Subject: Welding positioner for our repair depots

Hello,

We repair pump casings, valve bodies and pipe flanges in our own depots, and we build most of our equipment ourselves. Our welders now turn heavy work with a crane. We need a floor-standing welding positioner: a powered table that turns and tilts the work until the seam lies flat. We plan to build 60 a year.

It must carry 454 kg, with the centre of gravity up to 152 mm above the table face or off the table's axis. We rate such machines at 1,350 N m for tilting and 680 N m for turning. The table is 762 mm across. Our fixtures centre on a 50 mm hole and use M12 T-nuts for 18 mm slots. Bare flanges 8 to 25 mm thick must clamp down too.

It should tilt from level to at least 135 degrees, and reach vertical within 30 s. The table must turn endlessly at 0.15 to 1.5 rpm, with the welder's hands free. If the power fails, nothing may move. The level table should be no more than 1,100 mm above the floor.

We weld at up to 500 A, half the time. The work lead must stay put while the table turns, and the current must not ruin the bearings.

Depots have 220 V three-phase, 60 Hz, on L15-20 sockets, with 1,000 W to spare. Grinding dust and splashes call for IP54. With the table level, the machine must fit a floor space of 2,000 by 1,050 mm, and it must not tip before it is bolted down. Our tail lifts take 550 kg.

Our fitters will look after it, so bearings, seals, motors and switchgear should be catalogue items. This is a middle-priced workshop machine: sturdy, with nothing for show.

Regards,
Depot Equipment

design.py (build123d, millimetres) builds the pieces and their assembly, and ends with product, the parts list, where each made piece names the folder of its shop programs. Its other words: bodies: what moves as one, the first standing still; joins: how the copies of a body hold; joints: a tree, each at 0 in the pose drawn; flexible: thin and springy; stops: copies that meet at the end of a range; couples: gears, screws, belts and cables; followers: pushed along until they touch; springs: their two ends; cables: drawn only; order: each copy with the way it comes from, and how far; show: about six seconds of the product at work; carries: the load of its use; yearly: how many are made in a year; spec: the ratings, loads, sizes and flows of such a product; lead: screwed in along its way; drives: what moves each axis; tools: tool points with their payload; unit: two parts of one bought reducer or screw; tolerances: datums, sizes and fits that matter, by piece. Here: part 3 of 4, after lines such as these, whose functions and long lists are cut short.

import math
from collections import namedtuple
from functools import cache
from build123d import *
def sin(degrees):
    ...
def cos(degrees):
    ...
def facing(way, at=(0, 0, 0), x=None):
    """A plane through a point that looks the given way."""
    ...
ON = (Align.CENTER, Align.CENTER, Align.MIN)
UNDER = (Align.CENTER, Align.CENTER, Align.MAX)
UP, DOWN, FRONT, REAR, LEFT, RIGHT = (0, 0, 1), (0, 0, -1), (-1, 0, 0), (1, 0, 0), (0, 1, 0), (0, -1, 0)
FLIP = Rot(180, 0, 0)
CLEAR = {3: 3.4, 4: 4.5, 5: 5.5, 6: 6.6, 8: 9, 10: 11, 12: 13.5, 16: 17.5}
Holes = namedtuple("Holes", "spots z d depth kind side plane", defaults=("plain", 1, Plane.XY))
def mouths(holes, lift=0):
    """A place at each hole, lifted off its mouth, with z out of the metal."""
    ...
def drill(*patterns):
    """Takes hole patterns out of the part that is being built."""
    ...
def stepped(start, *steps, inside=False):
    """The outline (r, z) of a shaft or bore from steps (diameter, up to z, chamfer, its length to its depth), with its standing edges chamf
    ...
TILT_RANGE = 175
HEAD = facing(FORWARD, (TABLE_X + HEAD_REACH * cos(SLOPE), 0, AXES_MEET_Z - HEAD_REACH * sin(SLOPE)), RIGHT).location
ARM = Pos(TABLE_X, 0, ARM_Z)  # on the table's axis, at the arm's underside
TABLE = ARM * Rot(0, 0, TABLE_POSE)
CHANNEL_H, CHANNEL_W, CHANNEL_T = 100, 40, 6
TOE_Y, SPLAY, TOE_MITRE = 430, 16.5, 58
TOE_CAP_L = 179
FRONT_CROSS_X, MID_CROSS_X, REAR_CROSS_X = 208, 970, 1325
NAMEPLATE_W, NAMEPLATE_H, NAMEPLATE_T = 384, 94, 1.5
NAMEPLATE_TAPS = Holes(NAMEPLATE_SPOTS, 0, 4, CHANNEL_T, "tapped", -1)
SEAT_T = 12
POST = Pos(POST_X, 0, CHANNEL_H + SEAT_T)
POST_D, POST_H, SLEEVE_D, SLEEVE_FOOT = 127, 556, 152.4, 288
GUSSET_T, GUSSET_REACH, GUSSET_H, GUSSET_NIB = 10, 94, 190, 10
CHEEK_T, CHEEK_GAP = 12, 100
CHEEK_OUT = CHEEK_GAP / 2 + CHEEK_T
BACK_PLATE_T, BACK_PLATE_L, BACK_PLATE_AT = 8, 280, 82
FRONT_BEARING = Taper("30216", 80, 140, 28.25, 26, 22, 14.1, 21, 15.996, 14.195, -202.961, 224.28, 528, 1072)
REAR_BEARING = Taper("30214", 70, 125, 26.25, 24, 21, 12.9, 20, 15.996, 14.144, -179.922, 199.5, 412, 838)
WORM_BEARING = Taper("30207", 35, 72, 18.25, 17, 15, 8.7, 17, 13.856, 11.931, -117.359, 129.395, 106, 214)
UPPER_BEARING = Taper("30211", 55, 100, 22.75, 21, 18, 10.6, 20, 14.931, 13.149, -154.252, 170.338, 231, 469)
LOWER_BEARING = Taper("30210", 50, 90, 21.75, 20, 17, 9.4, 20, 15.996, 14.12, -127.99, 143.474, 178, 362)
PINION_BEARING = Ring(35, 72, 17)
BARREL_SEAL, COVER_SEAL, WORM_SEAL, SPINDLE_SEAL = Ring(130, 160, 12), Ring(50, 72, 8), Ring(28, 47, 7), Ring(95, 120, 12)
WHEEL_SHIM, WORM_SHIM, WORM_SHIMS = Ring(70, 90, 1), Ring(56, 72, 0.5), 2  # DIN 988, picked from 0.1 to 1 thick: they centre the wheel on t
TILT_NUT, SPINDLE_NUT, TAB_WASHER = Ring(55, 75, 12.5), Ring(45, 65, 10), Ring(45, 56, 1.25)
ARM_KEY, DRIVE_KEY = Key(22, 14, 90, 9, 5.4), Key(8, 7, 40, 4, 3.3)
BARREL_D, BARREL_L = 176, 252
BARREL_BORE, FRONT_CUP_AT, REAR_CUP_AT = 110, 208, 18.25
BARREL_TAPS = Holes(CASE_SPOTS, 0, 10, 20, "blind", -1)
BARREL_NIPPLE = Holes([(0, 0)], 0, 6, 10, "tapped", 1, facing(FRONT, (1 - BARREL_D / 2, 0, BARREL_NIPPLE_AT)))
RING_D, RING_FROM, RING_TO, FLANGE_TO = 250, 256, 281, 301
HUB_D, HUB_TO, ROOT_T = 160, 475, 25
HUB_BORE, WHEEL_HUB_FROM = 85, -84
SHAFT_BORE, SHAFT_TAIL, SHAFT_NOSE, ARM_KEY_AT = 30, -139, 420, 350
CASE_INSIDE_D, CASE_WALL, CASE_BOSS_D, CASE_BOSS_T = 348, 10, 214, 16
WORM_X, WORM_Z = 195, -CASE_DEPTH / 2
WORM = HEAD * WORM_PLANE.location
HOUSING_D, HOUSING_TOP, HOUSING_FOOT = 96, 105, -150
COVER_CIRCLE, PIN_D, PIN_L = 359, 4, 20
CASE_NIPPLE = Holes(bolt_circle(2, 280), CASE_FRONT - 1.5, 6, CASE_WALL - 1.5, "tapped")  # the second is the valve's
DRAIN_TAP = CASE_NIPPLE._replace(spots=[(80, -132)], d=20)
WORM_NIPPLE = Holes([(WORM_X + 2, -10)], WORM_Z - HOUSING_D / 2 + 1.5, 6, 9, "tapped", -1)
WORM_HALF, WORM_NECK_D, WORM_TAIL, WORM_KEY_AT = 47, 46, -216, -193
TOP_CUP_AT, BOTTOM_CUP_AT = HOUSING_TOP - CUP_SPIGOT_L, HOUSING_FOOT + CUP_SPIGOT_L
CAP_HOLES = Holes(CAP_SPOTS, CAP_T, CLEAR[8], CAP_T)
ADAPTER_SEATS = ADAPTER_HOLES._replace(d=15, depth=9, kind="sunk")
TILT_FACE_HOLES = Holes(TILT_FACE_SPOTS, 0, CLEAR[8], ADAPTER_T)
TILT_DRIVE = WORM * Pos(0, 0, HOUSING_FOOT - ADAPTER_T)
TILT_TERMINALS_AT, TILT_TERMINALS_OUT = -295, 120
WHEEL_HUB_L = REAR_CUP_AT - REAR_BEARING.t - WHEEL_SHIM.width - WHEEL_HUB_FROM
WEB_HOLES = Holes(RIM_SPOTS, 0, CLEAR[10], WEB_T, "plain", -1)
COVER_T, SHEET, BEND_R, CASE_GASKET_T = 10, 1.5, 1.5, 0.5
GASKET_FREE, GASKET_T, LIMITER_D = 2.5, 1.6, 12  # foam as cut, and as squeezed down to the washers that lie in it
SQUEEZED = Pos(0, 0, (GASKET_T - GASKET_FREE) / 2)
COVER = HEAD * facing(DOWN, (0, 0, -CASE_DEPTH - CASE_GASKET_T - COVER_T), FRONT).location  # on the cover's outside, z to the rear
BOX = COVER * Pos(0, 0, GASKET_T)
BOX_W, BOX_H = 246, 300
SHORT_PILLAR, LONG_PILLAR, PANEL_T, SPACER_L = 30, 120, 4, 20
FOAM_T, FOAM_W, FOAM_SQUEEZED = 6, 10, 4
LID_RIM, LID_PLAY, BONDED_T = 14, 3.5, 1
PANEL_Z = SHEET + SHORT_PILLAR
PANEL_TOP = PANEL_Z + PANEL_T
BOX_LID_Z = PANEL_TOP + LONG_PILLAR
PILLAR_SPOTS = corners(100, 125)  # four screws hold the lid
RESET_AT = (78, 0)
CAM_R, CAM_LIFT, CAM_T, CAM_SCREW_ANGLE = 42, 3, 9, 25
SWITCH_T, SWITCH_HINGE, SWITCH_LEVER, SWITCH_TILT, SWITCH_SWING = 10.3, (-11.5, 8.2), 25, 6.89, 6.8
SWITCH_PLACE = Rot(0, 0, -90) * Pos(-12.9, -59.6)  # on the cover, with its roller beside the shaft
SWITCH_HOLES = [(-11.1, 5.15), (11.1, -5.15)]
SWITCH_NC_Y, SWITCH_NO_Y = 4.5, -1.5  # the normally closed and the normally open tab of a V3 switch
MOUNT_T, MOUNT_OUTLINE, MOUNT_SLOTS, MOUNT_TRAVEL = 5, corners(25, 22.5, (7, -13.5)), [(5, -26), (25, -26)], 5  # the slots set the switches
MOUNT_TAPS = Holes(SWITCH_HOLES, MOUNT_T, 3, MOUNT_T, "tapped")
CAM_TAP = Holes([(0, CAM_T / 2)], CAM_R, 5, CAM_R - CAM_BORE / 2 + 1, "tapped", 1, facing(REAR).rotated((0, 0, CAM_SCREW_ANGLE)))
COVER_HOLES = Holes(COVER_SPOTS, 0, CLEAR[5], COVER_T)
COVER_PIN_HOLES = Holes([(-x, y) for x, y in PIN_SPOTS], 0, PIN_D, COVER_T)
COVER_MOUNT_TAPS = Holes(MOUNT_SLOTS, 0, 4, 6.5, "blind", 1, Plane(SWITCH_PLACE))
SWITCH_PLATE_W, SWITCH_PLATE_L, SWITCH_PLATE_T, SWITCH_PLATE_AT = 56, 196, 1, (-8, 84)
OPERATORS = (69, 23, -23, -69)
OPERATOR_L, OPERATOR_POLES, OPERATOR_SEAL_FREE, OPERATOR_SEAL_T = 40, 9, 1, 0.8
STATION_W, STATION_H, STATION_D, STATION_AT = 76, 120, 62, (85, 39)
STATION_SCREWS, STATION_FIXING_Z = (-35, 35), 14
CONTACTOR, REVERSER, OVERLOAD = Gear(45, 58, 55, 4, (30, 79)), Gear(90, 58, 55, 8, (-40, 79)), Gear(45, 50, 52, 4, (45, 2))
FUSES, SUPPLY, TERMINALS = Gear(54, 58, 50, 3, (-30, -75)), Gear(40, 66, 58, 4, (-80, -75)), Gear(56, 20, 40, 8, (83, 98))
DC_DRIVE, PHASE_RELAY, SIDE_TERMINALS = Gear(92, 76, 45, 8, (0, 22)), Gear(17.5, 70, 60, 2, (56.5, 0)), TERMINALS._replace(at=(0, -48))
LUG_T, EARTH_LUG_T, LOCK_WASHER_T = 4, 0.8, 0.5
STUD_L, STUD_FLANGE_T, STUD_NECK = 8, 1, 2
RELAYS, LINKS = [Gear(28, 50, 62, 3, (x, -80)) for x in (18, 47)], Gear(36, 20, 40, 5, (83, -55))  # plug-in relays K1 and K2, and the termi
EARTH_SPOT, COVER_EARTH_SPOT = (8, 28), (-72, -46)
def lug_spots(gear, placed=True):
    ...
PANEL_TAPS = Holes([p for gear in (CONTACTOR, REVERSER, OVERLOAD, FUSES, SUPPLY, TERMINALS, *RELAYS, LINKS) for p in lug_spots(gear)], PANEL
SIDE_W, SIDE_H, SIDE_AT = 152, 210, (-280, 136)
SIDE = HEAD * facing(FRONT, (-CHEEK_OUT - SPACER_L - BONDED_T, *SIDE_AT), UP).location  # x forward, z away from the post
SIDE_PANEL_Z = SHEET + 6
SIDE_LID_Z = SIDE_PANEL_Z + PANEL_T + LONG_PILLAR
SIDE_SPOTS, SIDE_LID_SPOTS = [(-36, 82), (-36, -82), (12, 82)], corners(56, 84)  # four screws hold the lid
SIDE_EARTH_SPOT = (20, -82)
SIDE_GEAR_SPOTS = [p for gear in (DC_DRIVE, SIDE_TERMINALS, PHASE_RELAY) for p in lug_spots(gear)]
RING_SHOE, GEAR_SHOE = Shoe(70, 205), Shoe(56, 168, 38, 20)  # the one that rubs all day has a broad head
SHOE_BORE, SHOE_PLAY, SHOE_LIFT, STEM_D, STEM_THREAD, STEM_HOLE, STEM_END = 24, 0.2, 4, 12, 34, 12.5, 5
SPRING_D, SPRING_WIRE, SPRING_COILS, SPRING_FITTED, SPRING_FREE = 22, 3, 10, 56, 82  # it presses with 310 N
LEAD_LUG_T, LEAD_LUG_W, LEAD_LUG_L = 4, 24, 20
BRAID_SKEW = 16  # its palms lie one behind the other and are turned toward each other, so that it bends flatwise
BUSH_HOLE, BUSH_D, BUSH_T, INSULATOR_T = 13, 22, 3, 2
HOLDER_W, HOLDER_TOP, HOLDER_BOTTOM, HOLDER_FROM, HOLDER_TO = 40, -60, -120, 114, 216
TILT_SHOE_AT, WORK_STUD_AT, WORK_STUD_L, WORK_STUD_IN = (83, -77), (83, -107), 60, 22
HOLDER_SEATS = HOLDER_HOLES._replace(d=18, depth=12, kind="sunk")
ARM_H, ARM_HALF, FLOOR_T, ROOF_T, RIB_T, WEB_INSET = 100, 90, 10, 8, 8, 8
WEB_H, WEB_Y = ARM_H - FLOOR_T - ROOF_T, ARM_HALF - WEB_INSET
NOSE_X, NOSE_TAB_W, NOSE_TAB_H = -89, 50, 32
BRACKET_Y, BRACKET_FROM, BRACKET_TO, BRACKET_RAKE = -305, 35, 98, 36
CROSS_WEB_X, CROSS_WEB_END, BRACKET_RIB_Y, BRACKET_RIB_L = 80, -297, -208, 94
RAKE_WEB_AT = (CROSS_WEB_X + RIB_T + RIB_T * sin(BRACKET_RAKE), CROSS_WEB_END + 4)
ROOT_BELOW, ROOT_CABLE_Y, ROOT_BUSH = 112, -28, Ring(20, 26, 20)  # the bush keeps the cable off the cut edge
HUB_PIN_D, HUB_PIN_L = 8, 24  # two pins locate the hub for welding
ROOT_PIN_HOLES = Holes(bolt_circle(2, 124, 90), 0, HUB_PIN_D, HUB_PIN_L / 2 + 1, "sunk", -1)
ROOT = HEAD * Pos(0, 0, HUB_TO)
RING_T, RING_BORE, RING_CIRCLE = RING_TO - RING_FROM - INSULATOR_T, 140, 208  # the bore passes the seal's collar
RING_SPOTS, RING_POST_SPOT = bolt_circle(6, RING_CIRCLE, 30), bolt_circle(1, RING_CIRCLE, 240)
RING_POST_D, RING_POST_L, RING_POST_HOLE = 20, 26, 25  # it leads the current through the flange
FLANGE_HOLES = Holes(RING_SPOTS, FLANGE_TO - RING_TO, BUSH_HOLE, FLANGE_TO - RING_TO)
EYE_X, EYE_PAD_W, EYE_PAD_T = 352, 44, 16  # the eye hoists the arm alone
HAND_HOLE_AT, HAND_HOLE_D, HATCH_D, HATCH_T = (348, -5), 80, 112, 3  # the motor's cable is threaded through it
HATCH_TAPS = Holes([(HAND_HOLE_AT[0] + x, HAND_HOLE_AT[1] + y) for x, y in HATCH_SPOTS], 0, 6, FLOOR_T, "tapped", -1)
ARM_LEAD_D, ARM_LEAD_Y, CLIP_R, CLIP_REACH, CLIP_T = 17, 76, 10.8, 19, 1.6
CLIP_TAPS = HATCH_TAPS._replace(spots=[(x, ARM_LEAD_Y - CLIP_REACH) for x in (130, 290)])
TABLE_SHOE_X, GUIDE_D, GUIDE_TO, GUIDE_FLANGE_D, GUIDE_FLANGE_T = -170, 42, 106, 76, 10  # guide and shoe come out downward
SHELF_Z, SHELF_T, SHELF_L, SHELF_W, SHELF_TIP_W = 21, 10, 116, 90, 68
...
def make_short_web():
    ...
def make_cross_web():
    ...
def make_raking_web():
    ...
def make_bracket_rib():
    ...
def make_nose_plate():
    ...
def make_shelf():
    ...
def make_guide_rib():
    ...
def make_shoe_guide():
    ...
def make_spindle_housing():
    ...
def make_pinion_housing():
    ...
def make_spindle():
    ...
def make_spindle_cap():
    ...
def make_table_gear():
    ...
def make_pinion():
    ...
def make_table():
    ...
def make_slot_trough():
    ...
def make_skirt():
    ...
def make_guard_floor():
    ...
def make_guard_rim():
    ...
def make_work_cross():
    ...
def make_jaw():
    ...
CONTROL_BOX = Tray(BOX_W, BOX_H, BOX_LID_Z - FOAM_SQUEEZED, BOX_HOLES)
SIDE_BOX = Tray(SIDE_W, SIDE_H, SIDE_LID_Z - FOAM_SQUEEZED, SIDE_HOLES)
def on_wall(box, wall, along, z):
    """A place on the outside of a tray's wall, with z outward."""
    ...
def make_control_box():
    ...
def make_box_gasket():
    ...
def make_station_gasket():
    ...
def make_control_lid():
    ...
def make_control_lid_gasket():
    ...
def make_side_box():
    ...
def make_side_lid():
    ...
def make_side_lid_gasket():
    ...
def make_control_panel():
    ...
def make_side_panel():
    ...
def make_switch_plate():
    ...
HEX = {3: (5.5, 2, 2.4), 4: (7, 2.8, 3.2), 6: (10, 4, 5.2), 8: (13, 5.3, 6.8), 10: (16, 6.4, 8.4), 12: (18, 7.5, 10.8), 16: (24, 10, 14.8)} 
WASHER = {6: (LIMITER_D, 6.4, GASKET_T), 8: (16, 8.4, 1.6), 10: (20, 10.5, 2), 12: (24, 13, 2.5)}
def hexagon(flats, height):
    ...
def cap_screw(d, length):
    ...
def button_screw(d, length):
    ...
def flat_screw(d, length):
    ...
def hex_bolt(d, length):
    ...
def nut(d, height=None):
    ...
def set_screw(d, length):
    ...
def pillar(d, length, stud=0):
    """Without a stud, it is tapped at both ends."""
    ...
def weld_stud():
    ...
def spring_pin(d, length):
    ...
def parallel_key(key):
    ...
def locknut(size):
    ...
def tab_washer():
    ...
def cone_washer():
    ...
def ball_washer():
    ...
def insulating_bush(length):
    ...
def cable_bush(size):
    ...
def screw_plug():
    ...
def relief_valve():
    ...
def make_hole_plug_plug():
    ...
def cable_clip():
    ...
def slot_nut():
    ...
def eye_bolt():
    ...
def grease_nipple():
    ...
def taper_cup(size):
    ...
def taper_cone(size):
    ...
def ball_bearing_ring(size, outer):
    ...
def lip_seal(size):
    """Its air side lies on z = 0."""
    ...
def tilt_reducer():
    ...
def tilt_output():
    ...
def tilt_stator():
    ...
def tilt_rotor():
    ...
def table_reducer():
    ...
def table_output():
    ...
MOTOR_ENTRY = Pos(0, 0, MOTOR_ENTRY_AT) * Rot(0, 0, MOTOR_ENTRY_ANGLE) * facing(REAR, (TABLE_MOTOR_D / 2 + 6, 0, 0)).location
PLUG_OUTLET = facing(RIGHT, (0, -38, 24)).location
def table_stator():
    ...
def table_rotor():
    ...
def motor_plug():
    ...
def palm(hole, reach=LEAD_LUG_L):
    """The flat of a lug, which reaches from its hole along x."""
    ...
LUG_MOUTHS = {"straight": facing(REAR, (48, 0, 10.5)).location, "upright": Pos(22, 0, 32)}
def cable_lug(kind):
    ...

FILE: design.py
def return_lead():
    """A loop of welding cable with a lug at each end, in the arm's frame."""
    x, z = TABLE_SHOE_X - LEAD_LUG_L, GEAR_UNDER - GEAR_SHOE.length + STEM_END + HEX[12][2] + LEAD_LUG_T / 2
    rise = z - 2 * LEAD_BEND + LEAD_SWEEP
    with BuildPart() as lead:
        with BuildLine(Plane.XZ) as loop:
            CenterArc((x, z - LEAD_BEND), LEAD_BEND, 90, 180)
            CenterArc((x, rise), LEAD_SWEEP, 270, 90)
        with BuildSketch(facing(FRONT, (x, 0, z))):
            Circle(LEAD_D / 2)
        sweep(path=loop.line)
        with Locations(Location((TABLE_SHOE_X, 0, z - LEAD_LUG_T / 2), (0, 0, 180))):
            add(palm(WASHER[12][1], LEAD_LUG_L + 6))
        with Locations(facing(FRONT, (NOSE_X - LEAD_LUGS_OUT, 0, LEAD_BOLT_Z), DOWN)):
            add(palm(CLEAR[10], LEAD_BOLT_Z - rise + 8))
    return lead.part


# ================================================================ Bought: electrical
def cable_gland():
    with BuildPart() as gland:
        add(turned(stepped(-9, (20, 0), (24, 27, 0))))
        fillet(gland.edges().sort_by(Axis.Z)[-1], 5)
        add(hexagon(25, 6.5))
        with Locations((0, 0, 7.5)):
            add(hexagon(25, 10))
        Cylinder(6.5, 60, mode=Mode.SUBTRACT)
    return gland.part


def gland_nut():
    with BuildPart() as piece:
        add(hexagon(26, 6))
        Cylinder(10, 6, align=ON, mode=Mode.SUBTRACT)
    return piece.part


def conduit_bush():
    with BuildPart() as bush:
        add(hexagon(24, 3))
        Cylinder(10, 10, align=UNDER)
        Cylinder(7.5, 20, mode=Mode.SUBTRACT)
        fillet(bush.edges().filter_by(GeomType.CIRCLE).filter_by(lambda e: abs(e.radius - 7.5) < 0.01), 1)
    return bush.part


def earth_lug():
    with BuildPart() as lug:
        with BuildSketch():
            with Locations((4, 0)):
                SlotOverall(16, 8)
            Circle(2.15, mode=Mode.SUBTRACT)
        extrude(amount=EARTH_LUG_T)
        with Locations(facing(REAR, (7, 0, 2.2))):
            Cylinder(2.1, 7, align=ON)
    return lug.part


def switchgear(gear):
    """A unit of switchgear: a block with a row of screw terminals at each end and two fixing lugs."""
    with BuildPart() as unit:
        Box(gear.w, gear.h + 20, LUG_T, align=ON)
        Box(gear.w, gear.h, 0.75 * gear.deep, align=ON)
        Box(gear.w, 0.4 * gear.h, gear.deep, align=ON)
        with Locations((0, 0, 0.75 * gear.deep)):
            with GridLocations(gear.w / gear.poles, 0.72 * gear.h, gear.poles, 2):
                Cylinder(min(3.2, gear.h / 10), 5, align=UNDER, mode=Mode.SUBTRACT)
        with Locations(*lug_spots(gear, False)):
            Cylinder(CLEAR[4] / 2, LUG_T, align=ON, mode=Mode.SUBTRACT)
    return unit.part


def operator(kind):
    """A one-piece 22 mm panel control, with its screw terminals at the back."""
    with BuildPart() as head:
        add(turned(stepped(-OPERATOR_L, (21, -14), (22, 0), (29.5, 10, 2))))
        with Locations((0, 0, -OPERATOR_L)):
            with GridLocations(OPERATOR_POLES, OPERATOR_POLES, 2, 2):
                Cylinder(2.5, 4, align=ON, mode=Mode.SUBTRACT)
        with Locations((0, 0, 10)):
            if kind == "stop":
                add(turned(stepped(0, (18, 8, 0), (30, 24, 5))))
            elif kind == "start":
                Cylinder(11, 2, align=ON)
            elif kind == "knob":
                add(turned(stepped(0, (24, 16, 2))))
            else:
                Cylinder(11.5, 2, align=ON)
                Box(26, 8, 15, align=ON)
    return head.part


def operator_nut():
    with BuildPart() as ring:
        add(washer(29, 22, 8))
        with PolarLocations(15, 8):
            Cylinder(1.5, 8, align=ON, mode=Mode.SUBTRACT)
    return ring.part


STATION_TAPS = Holes([(y, STATION_FIXING_Z) for y in STATION_SCREWS], 0, 4, 9, "blind", 1, Plane.YZ)
STATION_ENTRY_TAP = Holes([(0, STATION_FIXING_Z)], 0, 20, 20, "tapped", 1, Plane.YZ)


def button_station():
    """Its side at x = 0 lies on the control box; the two buttons face +z."""
    with BuildPart() as station:
        with Locations((-STATION_W / 2, 0, 0)):
            Box(STATION_W, STATION_H, STATION_D)
        fillet(station.edges().filter_by(Axis.Z), 5)
        with Locations((-STATION_W / 2, 0, STATION_D / 2)):
            with GridLocations(0, 50, 1, 2):
                add(turned(stepped(0, (30, 9, 2), (22, 12))))
        drill(STATION_TAPS, STATION_ENTRY_TAP)
    return station.part


def limit_switch():
    with BuildPart() as body:
        with BuildSketch():
            RectangleRounded(27.8, 15.9, 1)
            with Locations(*SWITCH_HOLES):
                Circle(1.55, mode=Mode.SUBTRACT)
        extrude(amount=SWITCH_T)
        with Locations(*((*SWITCH_HINGE, z) for z in (1.2, SWITCH_T - 1.2))):
            Cylinder(1.4, 2.4)
        with Locations((*SWITCH_HINGE, SWITCH_T / 2)):
            Cylinder(0.75, SWITCH_T - 2, mode=Mode.SUBTRACT)
        with Locations((-9, -11.5, SWITCH_T / 2)):  # terminals
            Box(0.5, 9, 4.8)
        with Locations(*((17.4, y, SWITCH_T / 2) for y in (SWITCH_NC_Y, SWITCH_NO_Y))):
            Box(9, 0.5, 4.8)
    return body.part


def limit_lever():
    with BuildPart() as lever:
        with Locations(Location((*SWITCH_HINGE, SWITCH_T / 2), (0, 0, SWITCH_TILT))):
            Cylinder(0.7, SWITCH_T - 2.2)
            with Locations((SWITCH_LEVER / 2, 0.65, 0)):
                Box(SWITCH_LEVER, 0.5, 4.4)
            with Locations((SWITCH_LEVER, 2, 0)):
                Box(3, 3.2, 4.4)
            with Locations((SWITCH_LEVER, 3.6, 0)):
                Cylinder(2.4, 3.2)
    return lever.part


def foot_switch():
    with BuildPart() as base:
        with BuildSketch():
            RectangleRounded(80, 134, 6)
        extrude(amount=3)
        Box(72, 102, 22, align=ON)
        with Locations(facing(LEFT, (0, 45, 11))):
            Cylinder(7, 26, align=ON)
    return base.part


def foot_pedal():
    with BuildPart() as pedal:
        with BuildSketch(Plane.XY.offset(22)):
            RectangleRounded(80, 110, 8)
        extrude(amount=11)
        fillet(pedal.edges().group_by(Axis.Z)[-1], 3)
        with Locations((0, -10, 33)):
            with GridLocations(0, 9, 1, 7):
                Box(64, 2.5, 1.5, align=ON)
    return pedal.part


def mains_plug():
    with BuildPart() as plug:
        with Locations(facing(REAR, (0, 0, 24))):
            add(turned(stepped(0, (30, 20, 3), (48, 80, 4))))
            with Locations((0, 0, 80)):
                with PolarLocations(12, 4):
                    Box(1.8, 8, 20, align=ON)
    return plug.part


# ================================================================ Places
RIGHT_LEG = Pos(0, -TOE_Y, CHANNEL_H / 2) * Rot(0, 0, SPLAY) * Rot(90, 0, 0)
LEFT_LEG = Pos(0, TOE_Y, CHANNEL_H / 2) * Rot(0, 0, -SPLAY) * Rot(-90, 0, 0)
TOE_CAPS = [Pos(0, side * TOE_Y, 0) * Rot(0, 0, -side * SPLAY) * Rot(0, TOE_MITRE - 90, 0) * Pos(TOE_CAP_L / 2, side * CHANNEL_W / 2, 0) for side in (-1, 1)]
FRONT_CROSS = facing(REAR, (FRONT_CROSS_X, 0, CHANNEL_H / 2)).location
TILT_SHOE, TABLE_SHOE = HEAD * Pos(*TILT_SHOE_AT, RING_FROM), ARM * Pos(TABLE_SHOE_X, 0, GEAR_UNDER)
SHOES = [(TILT_SHOE, RING_SHOE), (TABLE_SHOE, GEAR_SHOE)]
STEMS = [place * Pos(0, 0, STEM_END - shoe.length) for place, shoe in SHOES]
WORK_STUD = HEAD * Pos(*WORK_STUD_AT, HOLDER_FROM) * FLIP
BRAID_ENDS = [place * Pos(0, 0, HEX[12][2]) * Rot(0, 0, -BRAID_SKEW) for place in (STEMS[0], WORK_STUD)]
FLANGE = HEAD * Pos(0, 0, RING_TO)
RING_POST = HEAD * Pos(*RING_POST_SPOT[0], RING_FROM + RING_T)
RING_LUG = RING_POST * Location((0, 0, RING_POST_L), (0, 0, 150))
HATCH = ARM * Pos(*HAND_HOLE_AT) * FLIP
TABLE_TOP = TABLE * Pos(0, 0, TABLE_UNDER + TABLE_T)
JAWS = [TABLE_TOP * Rot(0, 0, 90 * k) * Pos(0, 0, CROSS_T) for k in range(4)]
TABLE_MOTOR = TABLE_DRIVE * TABLE_MOTOR_PLANE.location
FRONT_CUP, REAR_CUP = HEAD * Pos(0, 0, FRONT_CUP_AT), HEAD * Pos(0, 0, REAR_CUP_AT) * FLIP
WORM_CUPS = [WORM * Pos(0, 0, TOP_CUP_AT) * FLIP, WORM * Pos(0, 0, BOTTOM_CUP_AT)]
UPPER_CUP, LOWER_CUP = ARM * Pos(0, 0, UPPER_CUP_AT), ARM * Pos(0, 0, LOWER_CUP_AT) * FLIP
WORM_CAP = WORM * Pos(0, 0, HOUSING_TOP)
ADAPTER = WORM * Pos(0, 0, HOUSING_FOOT)
WHEEL_HUB = HEAD * Pos(0, 0, WHEEL_HUB_FROM)
SPINDLE_CAP = ARM * Pos(0, 0, SPINDLE_HOUSING_FROM)
SPINDLE_SEAL_SEAT = ARM * Pos(0, 0, SPINDLE_HOUSING_TO - SPINDLE_SEAL.width)  # the lip faces outward: it keeps grit out and lets old grease pass
NOSE = ARM * facing(FRONT, (NOSE_X, 0, 0), RIGHT).location
NOSE_LUG = NOSE * Location((0, LEAD_BOLT_Z, LEAD_LUGS_OUT + LEAD_LUG_T), (0, 0, 180))
NOSE_BACK = NOSE * Pos(0, LEAD_BOLT_Z) * FLIP
CAMS = [COVER * Pos(0, 0, MOUNT_T + k * CAM_T) * Rot(0, 0, side * TILT_RANGE + 180) for k, side in enumerate((1, -1))]
MOUNT = COVER * SWITCH_PLACE
SWITCHES = [MOUNT * Pos(0, 0, MOUNT_T + k * SWITCH_T) for k in range(2)]
PANEL, SIDE_PANEL = BOX * Pos(0, 0, PANEL_Z), SIDE * Pos(0, 0, SIDE_PANEL_Z)
SWITCH_PLATE = BOX * on_wall(CONTROL_BOX, "+x", *SWITCH_PLATE_AT)
CONTROLS = [SWITCH_PLATE * Pos(x, 0, SWITCH_PLATE_T + OPERATOR_SEAL_T) for x in OPERATORS] + [BOX * Pos(*RESET_AT, BOX_LID_Z + SHEET + OPERATOR_SEAL_T)]
STATION = BOX * Pos(-BOX_W / 2 - GASKET_T, *STATION_AT)
GLANDS = [frame * on_wall(box, wall, a, z) for frame, box, wall in ((BOX, CONTROL_BOX, "-y"), (SIDE, SIDE_BOX, "-y"), (SIDE, SIDE_BOX, "-x")) for a, z, _ in box.holes[wall]]
PANEL_GLAND, ARM_GLAND = PANEL * Pos(0, 0, PANEL_T), HATCH * Pos(0, 0, HATCH_T)
EARTHS = [panel * Pos(*spot, PANEL_T) * Rot(0, 0, 180) for panel, spot in ((PANEL, EARTH_SPOT), (SIDE_PANEL, SIDE_EARTH_SPOT))]
STUDS = [COVER * Pos(*COVER_EARTH_SPOT) * Rot(0, 0, 70),  # on the cover, then on each box and its lid
         BOX * facing(RIGHT, (40, BOX_H / 2 - SHEET, 110)).location, BOX * Pos(-20, 118, BOX_LID_Z) * FLIP * Rot(0, 0, 180),
         SIDE * facing(RIGHT, (0, SIDE_H / 2 - SHEET, 80)).location, SIDE * Pos(30, -40, SIDE_LID_Z) * FLIP * Rot(0, 0, -90)]
LUGS = [place * Pos(0, 0, LOCK_WASHER_T) for place in EARTHS] + [place * Pos(0, 0, STUD_FLANGE_T) for place in STUDS]


def fitted(piece, frame, holes, lift=0):
    """A copy at each hole of a pattern."""
    return [frame * place * piece for place in mouths(holes, lift)]


def spotted(piece, frame, spots, z):
    return [frame * Pos(x, y, z) * piece for x, y in spots]


if __name__ == "__main__":
    toe_cap, gusset, spring, jaw, cam, trough = make_toe_cap(), make_gusset(), make_shoe_spring(), make_jaw(), make_limit_cam(), make_slot_trough()
    gland, gland_locknut, nipple, switch, lever, ring_nut = cable_gland(), gland_nut(), grease_nipple(), limit_switch(), limit_lever(), operator_nut()
    washer_10, cam_screw, heel_screw, panel_spacer = washer(*WASHER[10]), set_screw(5, 16), set_screw(12, HEEL_L), washer(12, 6.4, SIDE_PANEL_Z - SHEET)
    worm_shim, braid_palm, lead_bush, jaw_seat, jaw_ball = sized_ring(WORM_SHIM), palm(WASHER[12][1]), insulating_bush(RIB_T / 2 - 0.2), cone_washer(), ball_washer()
    lock_washer, lug, stud, limiter, terminals, relay = washer(8, 4.3, LOCK_WASHER_T), earth_lug(), weld_stud(), washer(*WASHER[6]), switchgear(TERMINALS), switchgear(RELAYS[0])
    bonded_seal, control_seal = washer(11, 6.7, BONDED_T), washer(29, 22, OPERATOR_SEAL_FREE)
    assembly = Compound(children=[
        RIGHT_LEG * make_right_leg(),  # Right leg-1
        LEFT_LEG * make_left_leg(),  # Left leg-1
        *[place * toe_cap for place in TOE_CAPS],  # Toe cap
        FRONT_CROSS * make_front_crossmember(),  # Front crossmember-1
        facing(FRONT, (MID_CROSS_X, 0, CHANNEL_H / 2)).location * make_middle_crossmember(),  # Middle crossmember-1
        facing(REAR, (REAR_CROSS_X, 0, CHANNEL_H / 2)).location * make_rear_crossmember(),  # Rear crossmember-1
        FRONT_CROSS * FLIP * make_nameplate(),  # Nameplate-1
        *fitted(button_screw(4, 8), FRONT_CROSS, NAMEPLATE_TAPS, NAMEPLATE_T),  # Nameplate screw
        POST * Pos(0, 0, -SEAT_T) * make_seat(),  # Seat-1
        POST * make_post(),  # Post-1
        *[upright(POST * Rot(0, 0, 90 * k), GUSSET_T / 2) * Pos(POST_D / 2, 0, 0) * gusset for k in range(4)],  # Gusset
        POST * Pos(0, 0, SLEEVE_FOOT) * make_sleeve(),  # Sleeve-1
        POST * Pos(0, 0, POST_H) * make_post_cap(),  # Post cap-1
        upright(POST, -CHEEK_GAP / 2) * make_right_cheek(),  # Right cheek-1
        upright(POST, CHEEK_OUT) * make_left_cheek(),  # Left cheek-1
        HEAD * Pos(0, -(BARREL_D + BACK_PLATE_L) / 2, BACK_PLATE_AT) * make_back_plate(),  # Back plate-1
        HEAD * make_barrel(),  # Barrel-1
        FRONT_CUP * taper_cup(FRONT_BEARING),  # Front bearing cup-1
        FRONT_CUP * taper_cone(FRONT_BEARING),  # Front bearing cone-1
        REAR_CUP * taper_cup(REAR_BEARING),  # Rear bearing cup-1
        REAR_CUP * taper_cone(REAR_BEARING),  # Rear bearing cone-1
        HEAD * Pos(0, 0, BARREL_L) * FLIP * lip_seal(BARREL_SEAL),  # Barrel seal-1
        HEAD * make_tilt_shaft(),  # Tilt shaft-1
        HEAD * key_place(ARM_KEY, HUB_BORE, ARM_KEY_AT).location * parallel_key(ARM_KEY),  # Arm key-1
        HEAD * make_seal_collar(),  # Seal collar-1
        WHEEL_HUB * Pos(0, 0, WHEEL_HUB_L) * sized_ring(WHEEL_SHIM),  # Wheel shim-1
        HEAD * make_gear_case(),  # Gear case-1
        *fitted(cap_screw(10, 30), HEAD, BARREL_TAPS, CASE_BOSS_T),  # Case screw
        WHEEL_HUB * make_wheel_hub(),  # Wheel hub-1
        HEAD * Pos(0, 0, WORM_Z) * make_wheel_rim(),  # Worm wheel rim-1
        *fitted(cap_screw(10, 40), WHEEL_HUB, WEB_HOLES),  # Rim screw
        WHEEL_HUB * FLIP * locknut(TILT_NUT),  # Tilt locknut-1
        WORM * make_worm(),  # Worm-1
        *[place * taper_cup(WORM_BEARING) for place in WORM_CUPS],  # Worm bearing cup
        *[place * taper_cone(WORM_BEARING) for place in WORM_CUPS],  # Worm bearing cone
        *[WORM * Pos(0, 0, TOP_CUP_AT + k * WORM_SHIM.width) * worm_shim for k in range(WORM_SHIMS)],  # Worm shim
        WORM_CAP * make_worm_cap(),  # Worm cap-1
        *fitted(hex_bolt(8, 25), WORM_CAP, CAP_HOLES),  # Worm cap bolt
        ADAPTER * make_drive_adapter(),  # Drive adapter-1
        ADAPTER * Pos(0, 0, -WORM_SEAL.width) * lip_seal(WORM_SEAL),  # Worm seal-1
        *fitted(cap_screw(8, 25), ADAPTER, ADAPTER_SEATS, -ADAPTER_SEATS.depth),  # Adapter screw
        *fitted(cap_screw(8, 35), ADAPTER, TILT_FACE_HOLES),  # Tilt reducer screw
        WORM * key_place(DRIVE_KEY, WORM_SEAL.bore, WORM_KEY_AT).location * parallel_key(DRIVE_KEY),  # Drive key-1
        TILT_DRIVE * tilt_reducer(),  # Tilt reducer-1
        TILT_DRIVE * tilt_output(),  # Tilt reducer output-1
        TILT_DRIVE * tilt_stator(),  # Tilt motor-1
        TILT_DRIVE * tilt_rotor(),  # Tilt motor rotor-1
        COVER * Pos(0, 0, -COVER_T - CASE_GASKET_T) * make_case_gasket(),  # Case gasket-1
        COVER * make_case_cover(),  # Case cover-1
        *fitted(cap_screw(5, 20), COVER, COVER_HOLES),  # Cover screw
        *fitted(spring_pin(PIN_D, PIN_L), COVER, COVER_PIN_HOLES),  # Cover pin
        COVER * Pos(0, 0, COVER_SEAL.width - COVER_T) * FLIP * lip_seal(COVER_SEAL),  # Cover seal-1
        HEAD * mouths(BARREL_NIPPLE)[0] * nipple,  # Grease nipple-1
        HEAD * mouths(CASE_NIPPLE)[0] * nipple,  # Grease nipple-2
        HEAD * mouths(WORM_NIPPLE)[0] * nipple,  # Grease nipple-3
        HEAD * mouths(CASE_NIPPLE)[1] * relief_valve(),  # Relief valve-1
        *fitted(screw_plug(), HEAD, DRAIN_TAP),  # Drain plug
        SPINDLE_CAP * mouths(SPINDLE_CAP_NIPPLE)[0] * nipple,  # Grease nipple-4
        HEAD * make_shoe_holder(),  # Shoe holder-1
        *fitted(washer(*WASHER[8]), HEAD, HOLDER_SEATS, -HOLDER_SEATS.depth),  # Holder washer
        *fitted(cap_screw(8, 40), HEAD, HOLDER_SEATS, WASHER[8][2] - HOLDER_SEATS.depth),  # Holder screw
        TILT_SHOE * make_return_shoe(),  # Return shoe-1
        TABLE_SHOE * make_table_shoe(),  # Table shoe-1
        *[place * Pos(0, 0, -shoe.body - SPRING_FITTED) * spring for place, shoe in SHOES],  # Shoe spring
        *[place * Pos(0, 0, z) * nut(12) for place in STEMS for z in (0, HEX[12][2] + LEAD_LUG_T)],  # Stem nut
        *[place * braid_palm for place in BRAID_ENDS],  # Braid lug
        WORK_STUD * Pos(0, 0, WORK_STUD_L - WORK_STUD_IN) * Cylinder(6, WORK_STUD_L, align=UNDER),  # Work stud-1
        *[WORK_STUD * Pos(0, 0, z) * nut(12) for z in (0, HEX[12][2] + LEAD_LUG_T + WASHER[12][2])],  # Work stud nut
        WORK_STUD * Pos(0, 0, HEX[12][2] + LEAD_LUG_T) * washer(*WASHER[12]),  # Work lead washer-1
        HEAD * Pos(0, 0, RING_FROM) * make_return_ring(),  # Return ring-1
        HEAD * Pos(0, 0, RING_FROM + RING_T) * make_ring_insulator(),  # Ring insulator-1
        FLANGE * make_arm_flange(),  # Arm flange-1
        *fitted(insulating_bush(FLANGE_HOLES.depth - 1), FLANGE, FLANGE_HOLES),  # Ring bush
        *fitted(washer_10, FLANGE, FLANGE_HOLES, BUSH_T),  # Ring washer
        *fitted(cap_screw(10, 40), FLANGE, FLANGE_HOLES, BUSH_T + WASHER[10][2]),  # Ring screw
        RING_POST * make_ring_post(),  # Ring post-1
        RING_LUG * cable_lug("upright"),  # Ring lug-1
        RING_LUG * Pos(0, 0, LEAD_LUG_T) * washer_10,  # Lead washer-1
        RING_LUG * Pos(0, 0, LEAD_LUG_T + WASHER[10][2]) * cap_screw(10, 45),  # Post screw-1
        FLANGE * make_arm_hub(),  # Arm hub-1
        ROOT * make_root_plate(),  # Root plate-1
        ARM * make_arm_floor(),  # Arm floor-1
        TABLE_DRIVE * Pos(0, 0, -PAD_T) * make_reducer_pad(),  # Reducer pad-1
        HATCH * make_arm_hatch(),  # Arm hatch-1
        *fitted(button_screw(6, 12), ARM, HATCH_TAPS, HATCH_T),  # Hatch screw
        ROOT * Pos(0, ROOT_CABLE_Y, ROOT_T - ROOT_BUSH.width) * cable_bush(ROOT_BUSH),  # Cable bush-1
        *fitted(spring_pin(HUB_PIN_D, HUB_PIN_L), ROOT, ROOT_PIN_HOLES, HUB_PIN_L / 2),  # Hub pin
        *fitted(cable_clip(), ARM, CLIP_TAPS),  # Lead clip
        *fitted(button_screw(6, 10), ARM, CLIP_TAPS, CLIP_T),  # Clip screw
        ARM * Pos(0, 0, ARM_H - ROOF_T) * make_arm_roof(),  # Arm roof-1
        upright(ARM * Pos(NOSE_X, 0, FLOOR_T), WEB_Y) * make_long_web(),  # Long web-1
        upright(ARM * Pos(NOSE_X, 0, FLOOR_T), RIB_T - WEB_Y) * make_short_web(),  # Short web-1
        ARM * facing(REAR, (CROSS_WEB_X, CROSS_WEB_END, FLOOR_T)).location * make_cross_web(),  # Cross web-1
        upright(ARM * Pos(*RAKE_WEB_AT, FLOOR_T) * Rot(0, 0, BRACKET_RAKE), RIB_T) * make_raking_web(),  # Raking web-1
        upright(ARM * Pos(CROSS_WEB_X - BRACKET_RIB_L, 0, FLOOR_T), BRACKET_RIB_Y) * make_bracket_rib(),  # Bracket rib-1
        NOSE * make_nose_plate(),  # Nose plate-1
        ARM * Pos(TABLE_SHOE_X, 0, SHELF_Z) * make_shelf(),  # Shelf-1
        ARM * Pos(TABLE_SHOE_X, 0, 0) * make_shoe_guide(),  # Shoe guide-1
        *fitted(washer(*WASHER[6]), ARM * Pos(TABLE_SHOE_X, 0, 0), GUIDE_HOLES),  # Guide washer
        *fitted(cap_screw(6, 20), ARM * Pos(TABLE_SHOE_X, 0, 0), GUIDE_HOLES, WASHER[6][2]),  # Guide screw
        upright(ARM * Pos(NOSE_X - RIB_T - GUIDE_RIB_L, 0, SHELF_Z + SHELF_T), RIB_T / 2) * make_guide_rib(),  # Guide rib-1
        ARM * return_lead(),  # Return lead-1
        *[place * lead_bush for place in (NOSE * mouths(LEAD_HOLE)[0], NOSE_BACK)],  # Lead bush
        NOSE_LUG * cable_lug("straight"),  # Nose lug-1
        NOSE_LUG * Pos(0, 0, LEAD_LUG_T) * nut(10),  # Lead nut-1
        NOSE * Pos(0, LEAD_BOLT_Z, RIB_T + BUSH_T) * nut(10, THIN_NUT_H),  # Lead thin nut-1
        NOSE_BACK * Pos(0, 0, BUSH_T) * washer_10,  # Lead washer-2
        NOSE_BACK * Pos(0, 0, BUSH_T + WASHER[10][2]) * hex_bolt(10, 40),  # Lead bolt-1
        ARM * make_spindle_housing(),  # Spindle housing-1
        TABLE_DRIVE * make_pinion_housing(),  # Pinion housing-1
        ARM * Pos(EYE_X, 0, ARM_H - ROOF_T - EYE_PAD_T) * make_eye_pad(),  # Eye pad-1
        ARM * Pos(EYE_X, 0, ARM_H) * Rot(0, 0, 90) * eye_bolt(),  # Eye bolt-1
        UPPER_CUP * taper_cup(UPPER_BEARING),  # Upper bearing cup-1

        UPPER_CUP * taper_cone(UPPER_BEARING),  # Upper bearing cone-1
        LOWER_CUP * taper_cup(LOWER_BEARING),  # Lower bearing cup-1
        LOWER_CUP * taper_cone(LOWER_BEARING),  # Lower bearing cone-1
        SPINDLE_SEAL_SEAT * lip_seal(SPINDLE_SEAL),  # Spindle seal-1
        TABLE * make_spindle(),  # Spindle-1
        TABLE * Pos(0, 0, TAB_WASHER_TOP) * FLIP * tab_washer(),  # Tab washer-1
        TABLE * Pos(0, 0, TAB_WASHER_TOP - TAB_WASHER.width) * FLIP * locknut(SPINDLE_NUT),  # Spindle locknut-1
        SPINDLE_CAP * make_spindle_cap(),  # Spindle cap-1
        *fitted(cap_screw(6, 35), SPINDLE_CAP, SPINDLE_CAP_HOLES),  # Spindle cap screw
        TABLE * Pos(0, 0, GEAR_UNDER) * make_table_gear(),  # Table gear-1
        TABLE * Pos(0, 0, TABLE_UNDER) * make_table(),  # Table-1
        TABLE * Pos(0, 0, TABLE_UNDER - SKIRT_H) * make_skirt(),  # Skirt-1
        *[TABLE * Rot(0, 0, 90 * k) * Pos(TROUGH_AT, 0, TABLE_UNDER) * trough for k in range(4)],  # Slot trough
        *fitted(flat_screw(10, 60), TABLE * Pos(0, 0, TABLE_UNDER), TABLE_HOLES, -0.1),  # Table screw
        TABLE_TOP * make_work_cross(),  # Work cross-1
        *fitted(flat_screw(12, 45), TABLE_TOP, CROSS_HOLES, -0.1),  # Cross screw
        *[TABLE * Rot(0, 0, 90 * k) * Pos(CROSS_SCREW_R, 0, TABLE_UNDER) * slot_nut() for k in range(4)],  # Slot nut
        *[place * Pos(JAW_R, 0, 0) * jaw for place in JAWS],  # Jaw
        *[place * Pos(JAW_R + x, y, HEEL_L) * heel_screw for place in JAWS for x, y in HEEL_TAPS.spots],  # Heel screw
        *[place * Pos(JAW_STATIONS[0], 0, JAW_H) * jaw_seat for place in JAWS],  # Jaw washer
        *[place * Pos(JAW_STATIONS[0], 0, JAW_H) * jaw_ball for place in JAWS],  # Jaw ball washer
        *[place * Pos(JAW_STATIONS[0], 0, JAW_H + JAW_BOLT_SEAT) * hex_bolt(16, 80) for place in JAWS],  # Jaw bolt
        PINION * make_pinion(),  # Pinion-1
        TABLE_DRIVE * Pos(0, 0, PINION_BEARING_AT) * ball_bearing_ring(PINION_BEARING, True),  # Pinion bearing outer ring-1
        TABLE_DRIVE * Pos(0, 0, PINION_BEARING_AT) * ball_bearing_ring(PINION_BEARING, False),  # Pinion bearing inner ring-1
        PINION * key_place(DRIVE_KEY, WORM_SEAL.bore, PINION_KEY_AT).location * parallel_key(DRIVE_KEY),  # Drive key-2
        *fitted(cap_screw(10, 30), PINION, PINION_TAP, OUTPUT_WEB_T),  # Pinion screw
        TABLE_DRIVE * table_reducer(),  # Rotation reducer-1
        PINION * table_output(),  # Rotation reducer output-1
        TABLE_MOTOR * table_stator(),  # Rotation motor-1
        TABLE_MOTOR * table_rotor(),  # Rotation motor rotor-1
        TABLE_MOTOR * MOTOR_ENTRY * motor_plug(),  # Motor plug-1
        *fitted(cap_screw(10, 30), TABLE_DRIVE, TABLE_FACE_HOLES),  # Reducer screw
        *spotted(pillar(6, GUARD_PILLAR, ROOF_T), ARM, GUARD_SPOTS, ARM_H),  # Guard pillar
        GUARD * make_guard_floor(),  # Guard floor-1
        GUARD * Pos(0, 0, GUARD_T) * make_guard_rim(),  # Guard rim-1
        *spotted(button_screw(6, 12), GUARD, GUARD_SPOTS, GUARD_T),  # Guard screw
        GUARD * Pos(*GUARD_PLUG_AT) * FLIP * make_hole_plug_plug(),  # Guard plug-1
        COVER * SQUEEZED * make_box_gasket(),  # Box gasket-1
        *spotted(limiter, COVER, PILLAR_SPOTS, 0),  # Gasket washer
        BOX * make_control_box(),  # Control box-1
        *spotted(pillar(6, SHORT_PILLAR, 10), BOX, PILLAR_SPOTS, SHEET),  # Short pillar
        *[place * cam for place in CAMS],  # Limit cam
        *[place * mouths(CAM_TAP, -1)[0] * cam_screw for place in CAMS],  # Cam screw
        *[place * switch for place in SWITCHES],  # Limit switch
        *[place * lever for place in SWITCHES],  # Limit switch lever
        MOUNT * make_switch_mount(),  # Switch mount-1
        *fitted(cap_screw(3, 25), MOUNT, MOUNT_TAPS, 2 * SWITCH_T),  # Switch screw
        *fitted(button_screw(4, 10), COVER, COVER_MOUNT_TAPS, MOUNT_T),  # Mount screw
        PANEL * make_control_panel(),  # Control panel-1
        *spotted(pillar(6, LONG_PILLAR, 12), BOX, PILLAR_SPOTS, PANEL_TOP),  # Long pillar
        PANEL * Pos(*CONTACTOR.at, PANEL_T) * switchgear(CONTACTOR),  # Main contactor-1
        PANEL * Pos(*REVERSER.at, PANEL_T) * switchgear(REVERSER),  # Reversing contactor-1
        PANEL * Pos(*OVERLOAD.at, PANEL_T) * switchgear(OVERLOAD),  # Overload relay-1
        PANEL * Pos(*FUSES.at, PANEL_T) * switchgear(FUSES),  # Fuse holder-1
        PANEL * Pos(*SUPPLY.at, PANEL_T) * switchgear(SUPPLY),  # Power supply-1
        PANEL * Pos(*TERMINALS.at, PANEL_T) * terminals,  # Terminal block-1
        *fitted(button_screw(4, 8), PANEL, PANEL_TAPS, LUG_T),  # Switchgear screw
        *[PANEL * Pos(*gear.at, PANEL_T) * relay for gear in RELAYS],  # Relay
        PANEL * Pos(*LINKS.at, PANEL_T) * switchgear(LINKS),  # Link block-1
        *[place * lock_washer for place in EARTHS],  # Earth lock washer
        *[place * Pos(0, 0, STUD_FLANGE_T + EARTH_LUG_T) * lock_washer for place in STUDS],  # Earth lock washer
        *[place * lug for place in LUGS],  # Earth lug
        *[place * stud for place in STUDS],  # Earth stud
        *[place * Pos(0, 0, STUD_FLANGE_T + EARTH_LUG_T + LOCK_WASHER_T) * nut(4) for place in STUDS],  # Earth nut
        *[place * Pos(0, 0, LOCK_WASHER_T + EARTH_LUG_T) * button_screw(4, 8) for place in EARTHS],  # Earth screw
        SWITCH_PLATE * make_switch_plate(),  # Switch plate-1
        CONTROLS[0] * operator("knob"),  # Speed knob-1
        CONTROLS[1] * operator("selector"),  # Direction switch-1
        CONTROLS[2] * operator("start"),  # Start button-1
        CONTROLS[3] * operator("stop"),  # Emergency stop button-1
        CONTROLS[4] * operator("start"),  # Reset button-1
        *[place * Pos(0, 0, -(OPERATOR_SEAL_T + OPERATOR_SEAL_FREE) / 2) * control_seal for place in CONTROLS],  # Control seal
        *[place * Pos(0, 0, -OPERATOR_SEAL_T - SWITCH_PLATE_T - SHEET) * FLIP * ring_nut for place in CONTROLS[:4]],  # Control nut
        CONTROLS[4] * Pos(0, 0, -OPERATOR_SEAL_T - SHEET) * FLIP * ring_nut,  # Control nut-5
        STATION * button_station(),  # Tilt button station-1
        STATION * Plane.YZ.location * SQUEEZED * make_station_gasket(),  # Station gasket-1
        *fitted(limiter, STATION, STATION_TAPS),  # Gasket washer
        *fitted(button_screw(4, 8), STATION, STATION_TAPS, GASKET_T + SHEET),  # Station screw
        *fitted(conduit_bush(), STATION, STATION_ENTRY_TAP, GASKET_T + SHEET),  # Station bush
        BOX * Pos(0, 0, BOX_LID_Z + SHEET) * FLIP * make_control_lid(),  # Control lid-1
        BOX * Pos(0, 0, BOX_LID_Z - FOAM_T) * make_control_lid_gasket(),  # Control lid gasket-1
        *spotted(bonded_seal, BOX, PILLAR_SPOTS, BOX_LID_Z + SHEET),  # Bonded seal
        *spotted(button_screw(6, 12), BOX, PILLAR_SPOTS, BOX_LID_Z + SHEET + BONDED_T),  # Lid screw
        *spotted(pillar(6, SPACER_L, 10), SIDE, SIDE_SPOTS, -SPACER_L - BONDED_T),  # Side box pillar
        *spotted(bonded_seal, SIDE, SIDE_SPOTS, -BONDED_T),  # Bonded seal
        SIDE * make_side_box(),  # Side box-1
        *spotted(panel_spacer, SIDE, SIDE_SPOTS, SHEET),  # Panel spacer
        SIDE_PANEL * make_side_panel(),  # Side panel-1
        *spotted(button_screw(6, 20), SIDE_PANEL, SIDE_SPOTS, PANEL_T),  # Side panel screw
        *spotted(pillar(6, LONG_PILLAR), SIDE_PANEL, SIDE_LID_SPOTS, PANEL_T),  # Side lid pillar
        *[SIDE_PANEL * Pos(x, y) * FLIP * button_screw(6, 12) for x, y in SIDE_LID_SPOTS],  # Pillar screw
        SIDE_PANEL * Pos(*DC_DRIVE.at, PANEL_T) * switchgear(DC_DRIVE),  # Speed controller-1
        SIDE_PANEL * Pos(*SIDE_TERMINALS.at, PANEL_T) * terminals,  # Terminal block-2
        SIDE_PANEL * Pos(*PHASE_RELAY.at, PANEL_T) * switchgear(PHASE_RELAY),  # Phase relay-1
        *spotted(button_screw(4, 8), SIDE_PANEL, SIDE_GEAR_SPOTS, PANEL_T + LUG_T),  # Switchgear screw
        SIDE * Pos(0, 0, SIDE_LID_Z + SHEET) * FLIP * make_side_lid(),  # Side lid-1
        SIDE * Pos(0, 0, SIDE_LID_Z - FOAM_T) * make_side_lid_gasket(),  # Side lid gasket-1
        *spotted(bonded_seal, SIDE, SIDE_LID_SPOTS, SIDE_LID_Z + SHEET),  # Bonded seal
        *spotted(button_screw(6, 12), SIDE, SIDE_LID_SPOTS, SIDE_LID_Z + SHEET + BONDED_T),  # Lid screw
        *[place * gland for place in (*GLANDS, PANEL_GLAND, ARM_GLAND)],  # Cable gland
        *[place * Pos(0, 0, -SHEET) * FLIP * gland_locknut for place in GLANDS],  # Gland nut
        PANEL * FLIP * gland_locknut,  # Gland nut-8
        HATCH * FLIP * gland_locknut,  # Gland nut-9
        PEDAL * foot_switch(),  # Foot switch-1
        PEDAL * foot_pedal(),  # Foot switch pedal-1
        PLUG * mains_plug(),  # Mains plug-1
    ])


# ================================================================ Cables
def xyz(vector):
    return [round(v, 3) for v in vector]


def axis_of(place):
    return xyz(place.z_axis.direction)


def route(frame, *points, body="frame"):
    """Points (x, y, z, heading) of a cable, given in a frame."""
    return [[body, xyz((frame * Pos(x, y, z)).position), axis_of(frame * Plane((0, 0, 0), z_dir=way).location)] for x, y, z, way in points]


def out_of(place, *heights, body="frame"):
    return route(place, *((0, 0, z, UP) for z in heights or [0]), body=body)


def into(place, *heights, body="frame"):
    return route(place, *((0, 0, z, DOWN) for z in heights or [0]), body=body)


def coil(centre, radius, d, start, turns, shift):
    """A cable that lies on the floor in loops, each a little to one side of the last."""
    steps = [(start + 90 * k, k / 4) for k in range(int(4 * turns) + 1)]
    return route(Location(), *((centre[0] + shift[0] * n + radius * cos(a), centre[1] + shift[1] * n + radius * sin(a), d / 2 + d * n, (-sin(a), cos(a), 0)) for a, n in steps))


def terminal(gear, pole, end, panel=PANEL):
    x, y = gear.at
    return panel * Pos(x + (pole - (gear.poles - 1) / 2) * gear.w / gear.poles, y + end * 0.36 * gear.h, PANEL_T + 0.75 * gear.deep - 1)


def contact(control, x, y):
    return CONTROLS[control] * Pos(x * OPERATOR_POLES / 2, y * OPERATOR_POLES / 2, 1 - OPERATOR_L) * FLIP


def cable(d, *stretches, finish="black rubber"):
    return {"d": d, "finish": finish, "through": [point for stretch in stretches for point in stretch]}


def wire(start, end, level, d=2.5, finish="black plastic", frame=BOX):
    """A wire in a box that arches from one terminal to another at a height above the box's back."""
    a, b = ((frame.inverse() * place).position for place in (start, end))
    crown = ((a.X + b.X) / 2, (a.Y + b.Y) / 2, level, (b.X - a.X, b.Y - a.Y, 0))
    return cable(d, out_of(start), route(frame, crown), into(end), finish=finish)


def tab(switch, x, y, way):
    return SWITCHES[switch] * facing(way, (x, y, SWITCH_T / 2)).location


WORLD = Location()
MOTOR_GLAND, CONTROL_GLAND, POWER_GLAND, MAINS_GLAND, PEDAL_GLAND, CONTROL_OUTLET, POWER_OUTLET = GLANDS
TILT_ENTRY = TILT_DRIVE * facing(RIGHT, (18 - TILT_TERMINALS_OUT, -54, TILT_TERMINALS_AT)).location
STATION_ENTRY = STATION * facing(REAR, (0, 0, STATION_FIXING_Z)).location
PANEL_EARTH, SIDE_PANEL_EARTH, COVER_EARTH, BOX_EARTH, LID_EARTH, SIDE_EARTH, SIDE_LID_EARTH = (place * facing(REAR, (13, 0, 2.2)).location for place in LUGS)
BLUE, EARTH_GREEN = "blue plastic", "#7fb000 plastic"


def block(pole, end):
    return terminal(TERMINALS, pole, end)


def side_block(pole, end):
    return terminal(SIDE_TERMINALS, pole, end, SIDE_PANEL)


def drive_terminal(pole, end):
    return terminal(DC_DRIVE, pole, end, SIDE_PANEL)


# Each cord, and each wire of 4 or 5, is several cores drawn as one, which ends on one of its terminals
CORDS = [
    cable(12, route(PLUG, (2, 0, 24, FRONT)), route(WORLD, (900, 1200, 6, (-1, 0.1, 0))), coil((700, 1110), 130, 12, 90, 2.75, (14, -12)),
          route(WORLD, (930, 1180, 6, (1, -0.6, 0)), (1080, 760, 6, (0.2, -1, 0)), (1150, 330, 190, (0.1, -0.6, 0.8))),
          into(MAINS_GLAND, 30, -9), into(side_block(4, -1), 16, 0)),  # mains cord
    cable(8, route(PEDAL, (0, 70, 11, LEFT)), coil((640, 1010), 105, 8, 300, 2.25, (-10, 14)),
          route(WORLD, (700, 1190, 50, (1, 0.2, 0)), (900, 1020, 4, (0.5, -1, 0)), (1030, 700, 4, (0.3, -1, 0)), (1105, 320, 200, (0.1, -0.6, 0.8))),
          into(PEDAL_GLAND, 30, -9), into(side_block(7, -1), 16, 0)),  # foot switch cord
    cable(12, out_of(side_block(4, 1)), out_of(POWER_OUTLET, -9, 30), route(WORLD, (1480, 90, 385, (1, -0.8, -0.2))),
          into(POWER_GLAND, 70, 30, -9), route(BOX, (36, -62, 126, (0.2, 1, 0)), (70, 46, 126, (0.5, 1, 0))), into(block(4, -1), 16, 0)),  # power link
    cable(12, out_of(side_block(6, 1)), route(SIDE, (4, 16, 96, (-0.6, 1, 0))), out_of(CONTROL_OUTLET, -9, 30), route(WORLD, (1440, 110, 470, (0.6, -0.7, -0.6)), (1510, 10, 425, (1, -0.7, 0.1))),
          into(CONTROL_GLAND, 50, 30, -9), route(BOX, (-2, -62, 126, (0.5, 1, 0)), (52, 48, 126, (0.5, 1, 0))), into(block(2, -1), 16, 0)),  # control link
    cable(10, out_of(block(0, -1), 0, 16), route(BOX, (34, 52, 126, (-0.7, -1, 0)), (-50, -62, 126, (-0.6, -1, 0))), out_of(MOTOR_GLAND, -9, 30),
          route(WORLD, (1550, -130, 380, (-0.1, -0.6, -1)), (1510, -270, 265, (-0.7, -0.6, -0.3))), into(TILT_ENTRY, 15, -24)),  # tilt motor and brake
    cable(8, out_of(block(6, -1), 0, 36), route(BOX, (50, 45, 145, (-1, -0.9, 0))), into(PANEL_GLAND, 60, 30, -9), route(HEAD, (0, 0, SHAFT_TAIL, UP)),
          route(HEAD, (0, 0, SHAFT_NOSE, UP), (0, ROOT_CABLE_Y, HUB_TO + ROOT_T / 2, UP), body="arm"),
          out_of(ARM_GLAND, -12, 28, body="arm"), route(ARM, (340, 40, -64, (-0.35, 1, 0)), body="arm"),
          into(TABLE_MOTOR * MOTOR_ENTRY * PLUG_OUTLET, 2, -12, body="arm")),  # rotation motor and its brake: five-core robot cable, rated to twist 360 degrees a metre each way
    cable(ARM_LEAD_D, out_of(RING_LUG * LUG_MOUTHS["upright"], -20, 4, body="arm"), route(HEAD, (-74, -130, HUB_TO + 12, (0, -0.3, 1)), body="arm"),
          route(ARM, *((x, ARM_LEAD_Y, -CLIP_R, FRONT) for x, y in CLIP_TAPS.spots[::-1]), (-55, 108, LEAD_BOLT_Z, FRONT), body="arm"),
          into(NOSE_LUG * LUG_MOUTHS["straight"], 0, -20, body="arm")),  # welding cable, 95 mm2, from the return ring to the nose
    cable(5, route(BRAID_ENDS[0], (LEAD_LUG_L - 1, 0, LEAD_LUG_T / 2, REAR), (LEAD_LUG_L + 8, 0, LEAD_LUG_T / 2, REAR), body="tilt shoe"),
          route(BRAID_ENDS[1], (LEAD_LUG_L + 8, 0, LEAD_LUG_T / 2, FRONT), (LEAD_LUG_L - 1, 0, LEAD_LUG_T / 2, FRONT)), finish="copper"),  # flat braid 24 x 5, from the shoe to the fixed stud
]
WIRES = [
    wire(block(4, 1), terminal(FUSES, 2, 1), 138, 5),
    wire(terminal(FUSES, 2, -1), terminal(CONTACTOR, 1, -1), 114, 5),
    wire(terminal(CONTACTOR, 0, 1), terminal(REVERSER, 4, 1), 104, 5),
    wire(terminal(REVERSER, 4, -1), terminal(OVERLOAD, 0, 1), 108, 5),
    cable(5, out_of(terminal(OVERLOAD, 1, -1)), route(BOX, (46, 44, 112, LEFT)), into(block(0, 1), 22, 0), finish="black plastic"),
    wire(terminal(CONTACTOR, 2, 1), block(1, 1), 96, 4),
    wire(terminal(FUSES, 0, -1), terminal(SUPPLY, 3, -1), 98, 4),
    wire(terminal(SUPPLY, 3, 1), terminal(RELAYS[0], 0, -1), 108, 4, BLUE),
    wire(terminal(RELAYS[0], 2, 1), terminal(CONTACTOR, 3, -1), 106, 4, BLUE),
    wire(terminal(LINKS, 1, 1), terminal(REVERSER, 7, -1), 110, 4, BLUE),
    wire(terminal(REVERSER, 6, -1), terminal(OVERLOAD, 3, 1), 102, 4, BLUE),
    wire(terminal(LINKS, 1, -1), contact(3, 1, -1), 74, 2.5, BLUE),
    wire(contact(3, 1, 1), contact(2, -1, 1), 100, 2.5, BLUE),
    wire(contact(2, -1, -1), terminal(LINKS, 2, 1), 70, 4, BLUE),
    wire(terminal(RELAYS[0], 1, 1), terminal(LINKS, 1, 1), 104, 4, BLUE),
    wire(terminal(RELAYS[1], 0, 1), terminal(LINKS, 0, -1), 92, 4, BLUE),
    wire(terminal(OVERLOAD, 3, -1), terminal(LINKS, 0, 1), 88, 2.5, BLUE),
    cable(4, out_of(terminal(LINKS, 0, 1)), route(BOX, (60, 20, 140, LEFT), (64, 80, 138, LEFT)), into(block(2, 1)), finish=BLUE),  # past the reset button
    cable(4, out_of(contact(4, 1, 1)), route(BOX, (60, 40, 100, FRONT), (-10, 30, 112, RIGHT), (20, -20, 112, REAR)), into(terminal(OVERLOAD, 3, -1), 12, 0), finish=BLUE),  # slack to lay the lid aside
    *[cable(4, out_of(contact(k, 1, 1)), route(BOX, (72, y, 108, LEFT), (78, 88, 108, LEFT)), into(block(3, 1)), finish=BLUE) for k, y in ((0, 72), (1, 34))],
    cable(4, out_of(STATION_ENTRY, -18, 6), route(BOX, (-108, 50, 60, RIGHT), (-108, -40, 100, RIGHT), (10, -105, 112, REAR)), into(terminal(RELAYS[1], 2, -1)), finish=BLUE),
    *[cable(2.5, out_of(tab(k, *spot)), route(BOX, (x, y + 4 * k, 34, UP), (-16, -22, 78, (1, -0.3, 0))), into(terminal(LINKS, 0, 1)), finish=BLUE)
      for k in range(2) for spot, x, y in (((-9, -15, RIGHT), -88, 18), ((21, SWITCH_NC_Y, REAR), -55, -22))],
    wire(PANEL_EARTH, block(5, 1), 122, 2.5, EARTH_GREEN),
    wire(terminal(SUPPLY, 0, 1), block(5, 1), 134, 2.5, EARTH_GREEN),
    cable(2.5, out_of(COVER_EARTH), route(BOX, (-74, -18, 34, UP), (10, 60, 132, (1, 0.6, 0))), into(block(6, 1)), finish=EARTH_GREEN),
    cable(2.5, out_of(BOX_EARTH), into(block(7, 1), 20, 0), finish=EARTH_GREEN),
    cable(2.5, out_of(LID_EARTH), route(BOX, (-90, 40, 146, RIGHT), (-60, -10, 146, REAR), (-30, 50, 146, LEFT), (60, 112, 144, REAR)), into(block(7, 1), 20, 0), finish=EARTH_GREEN),  # slack to lay the lid aside
    wire(side_block(3, 1), drive_terminal(2, -1), 72, 5, frame=SIDE),
    wire(side_block(4, 1), terminal(PHASE_RELAY, 0, -1, SIDE_PANEL), 84, 5, frame=SIDE),
    wire(terminal(PHASE_RELAY, 1, 1, SIDE_PANEL), side_block(6, 1), 92, 4, BLUE, SIDE),
    wire(side_block(7, 1), drive_terminal(7, -1), 66, 4, BLUE, SIDE),
    wire(side_block(1, -1), SIDE_PANEL_EARTH, 58, 2.5, EARTH_GREEN, SIDE),
    cable(2.5, out_of(SIDE_EARTH), route(SIDE, (26, 60, 104, RIGHT)), into(side_block(0, 1), 20, 0), finish=EARTH_GREEN),
    cable(2.5, out_of(SIDE_LID_EARTH), route(SIDE, (0, 76, 122, FRONT), (-34, 0, 120, RIGHT)), into(side_block(0, -1), 20, 0), finish=EARTH_GREEN),
]


# ================================================================ Product
GREEN, MOTOR_GREEN, GREY = "#4f9a86 paint", "#4a968e paint", "#b9bcbc paint"
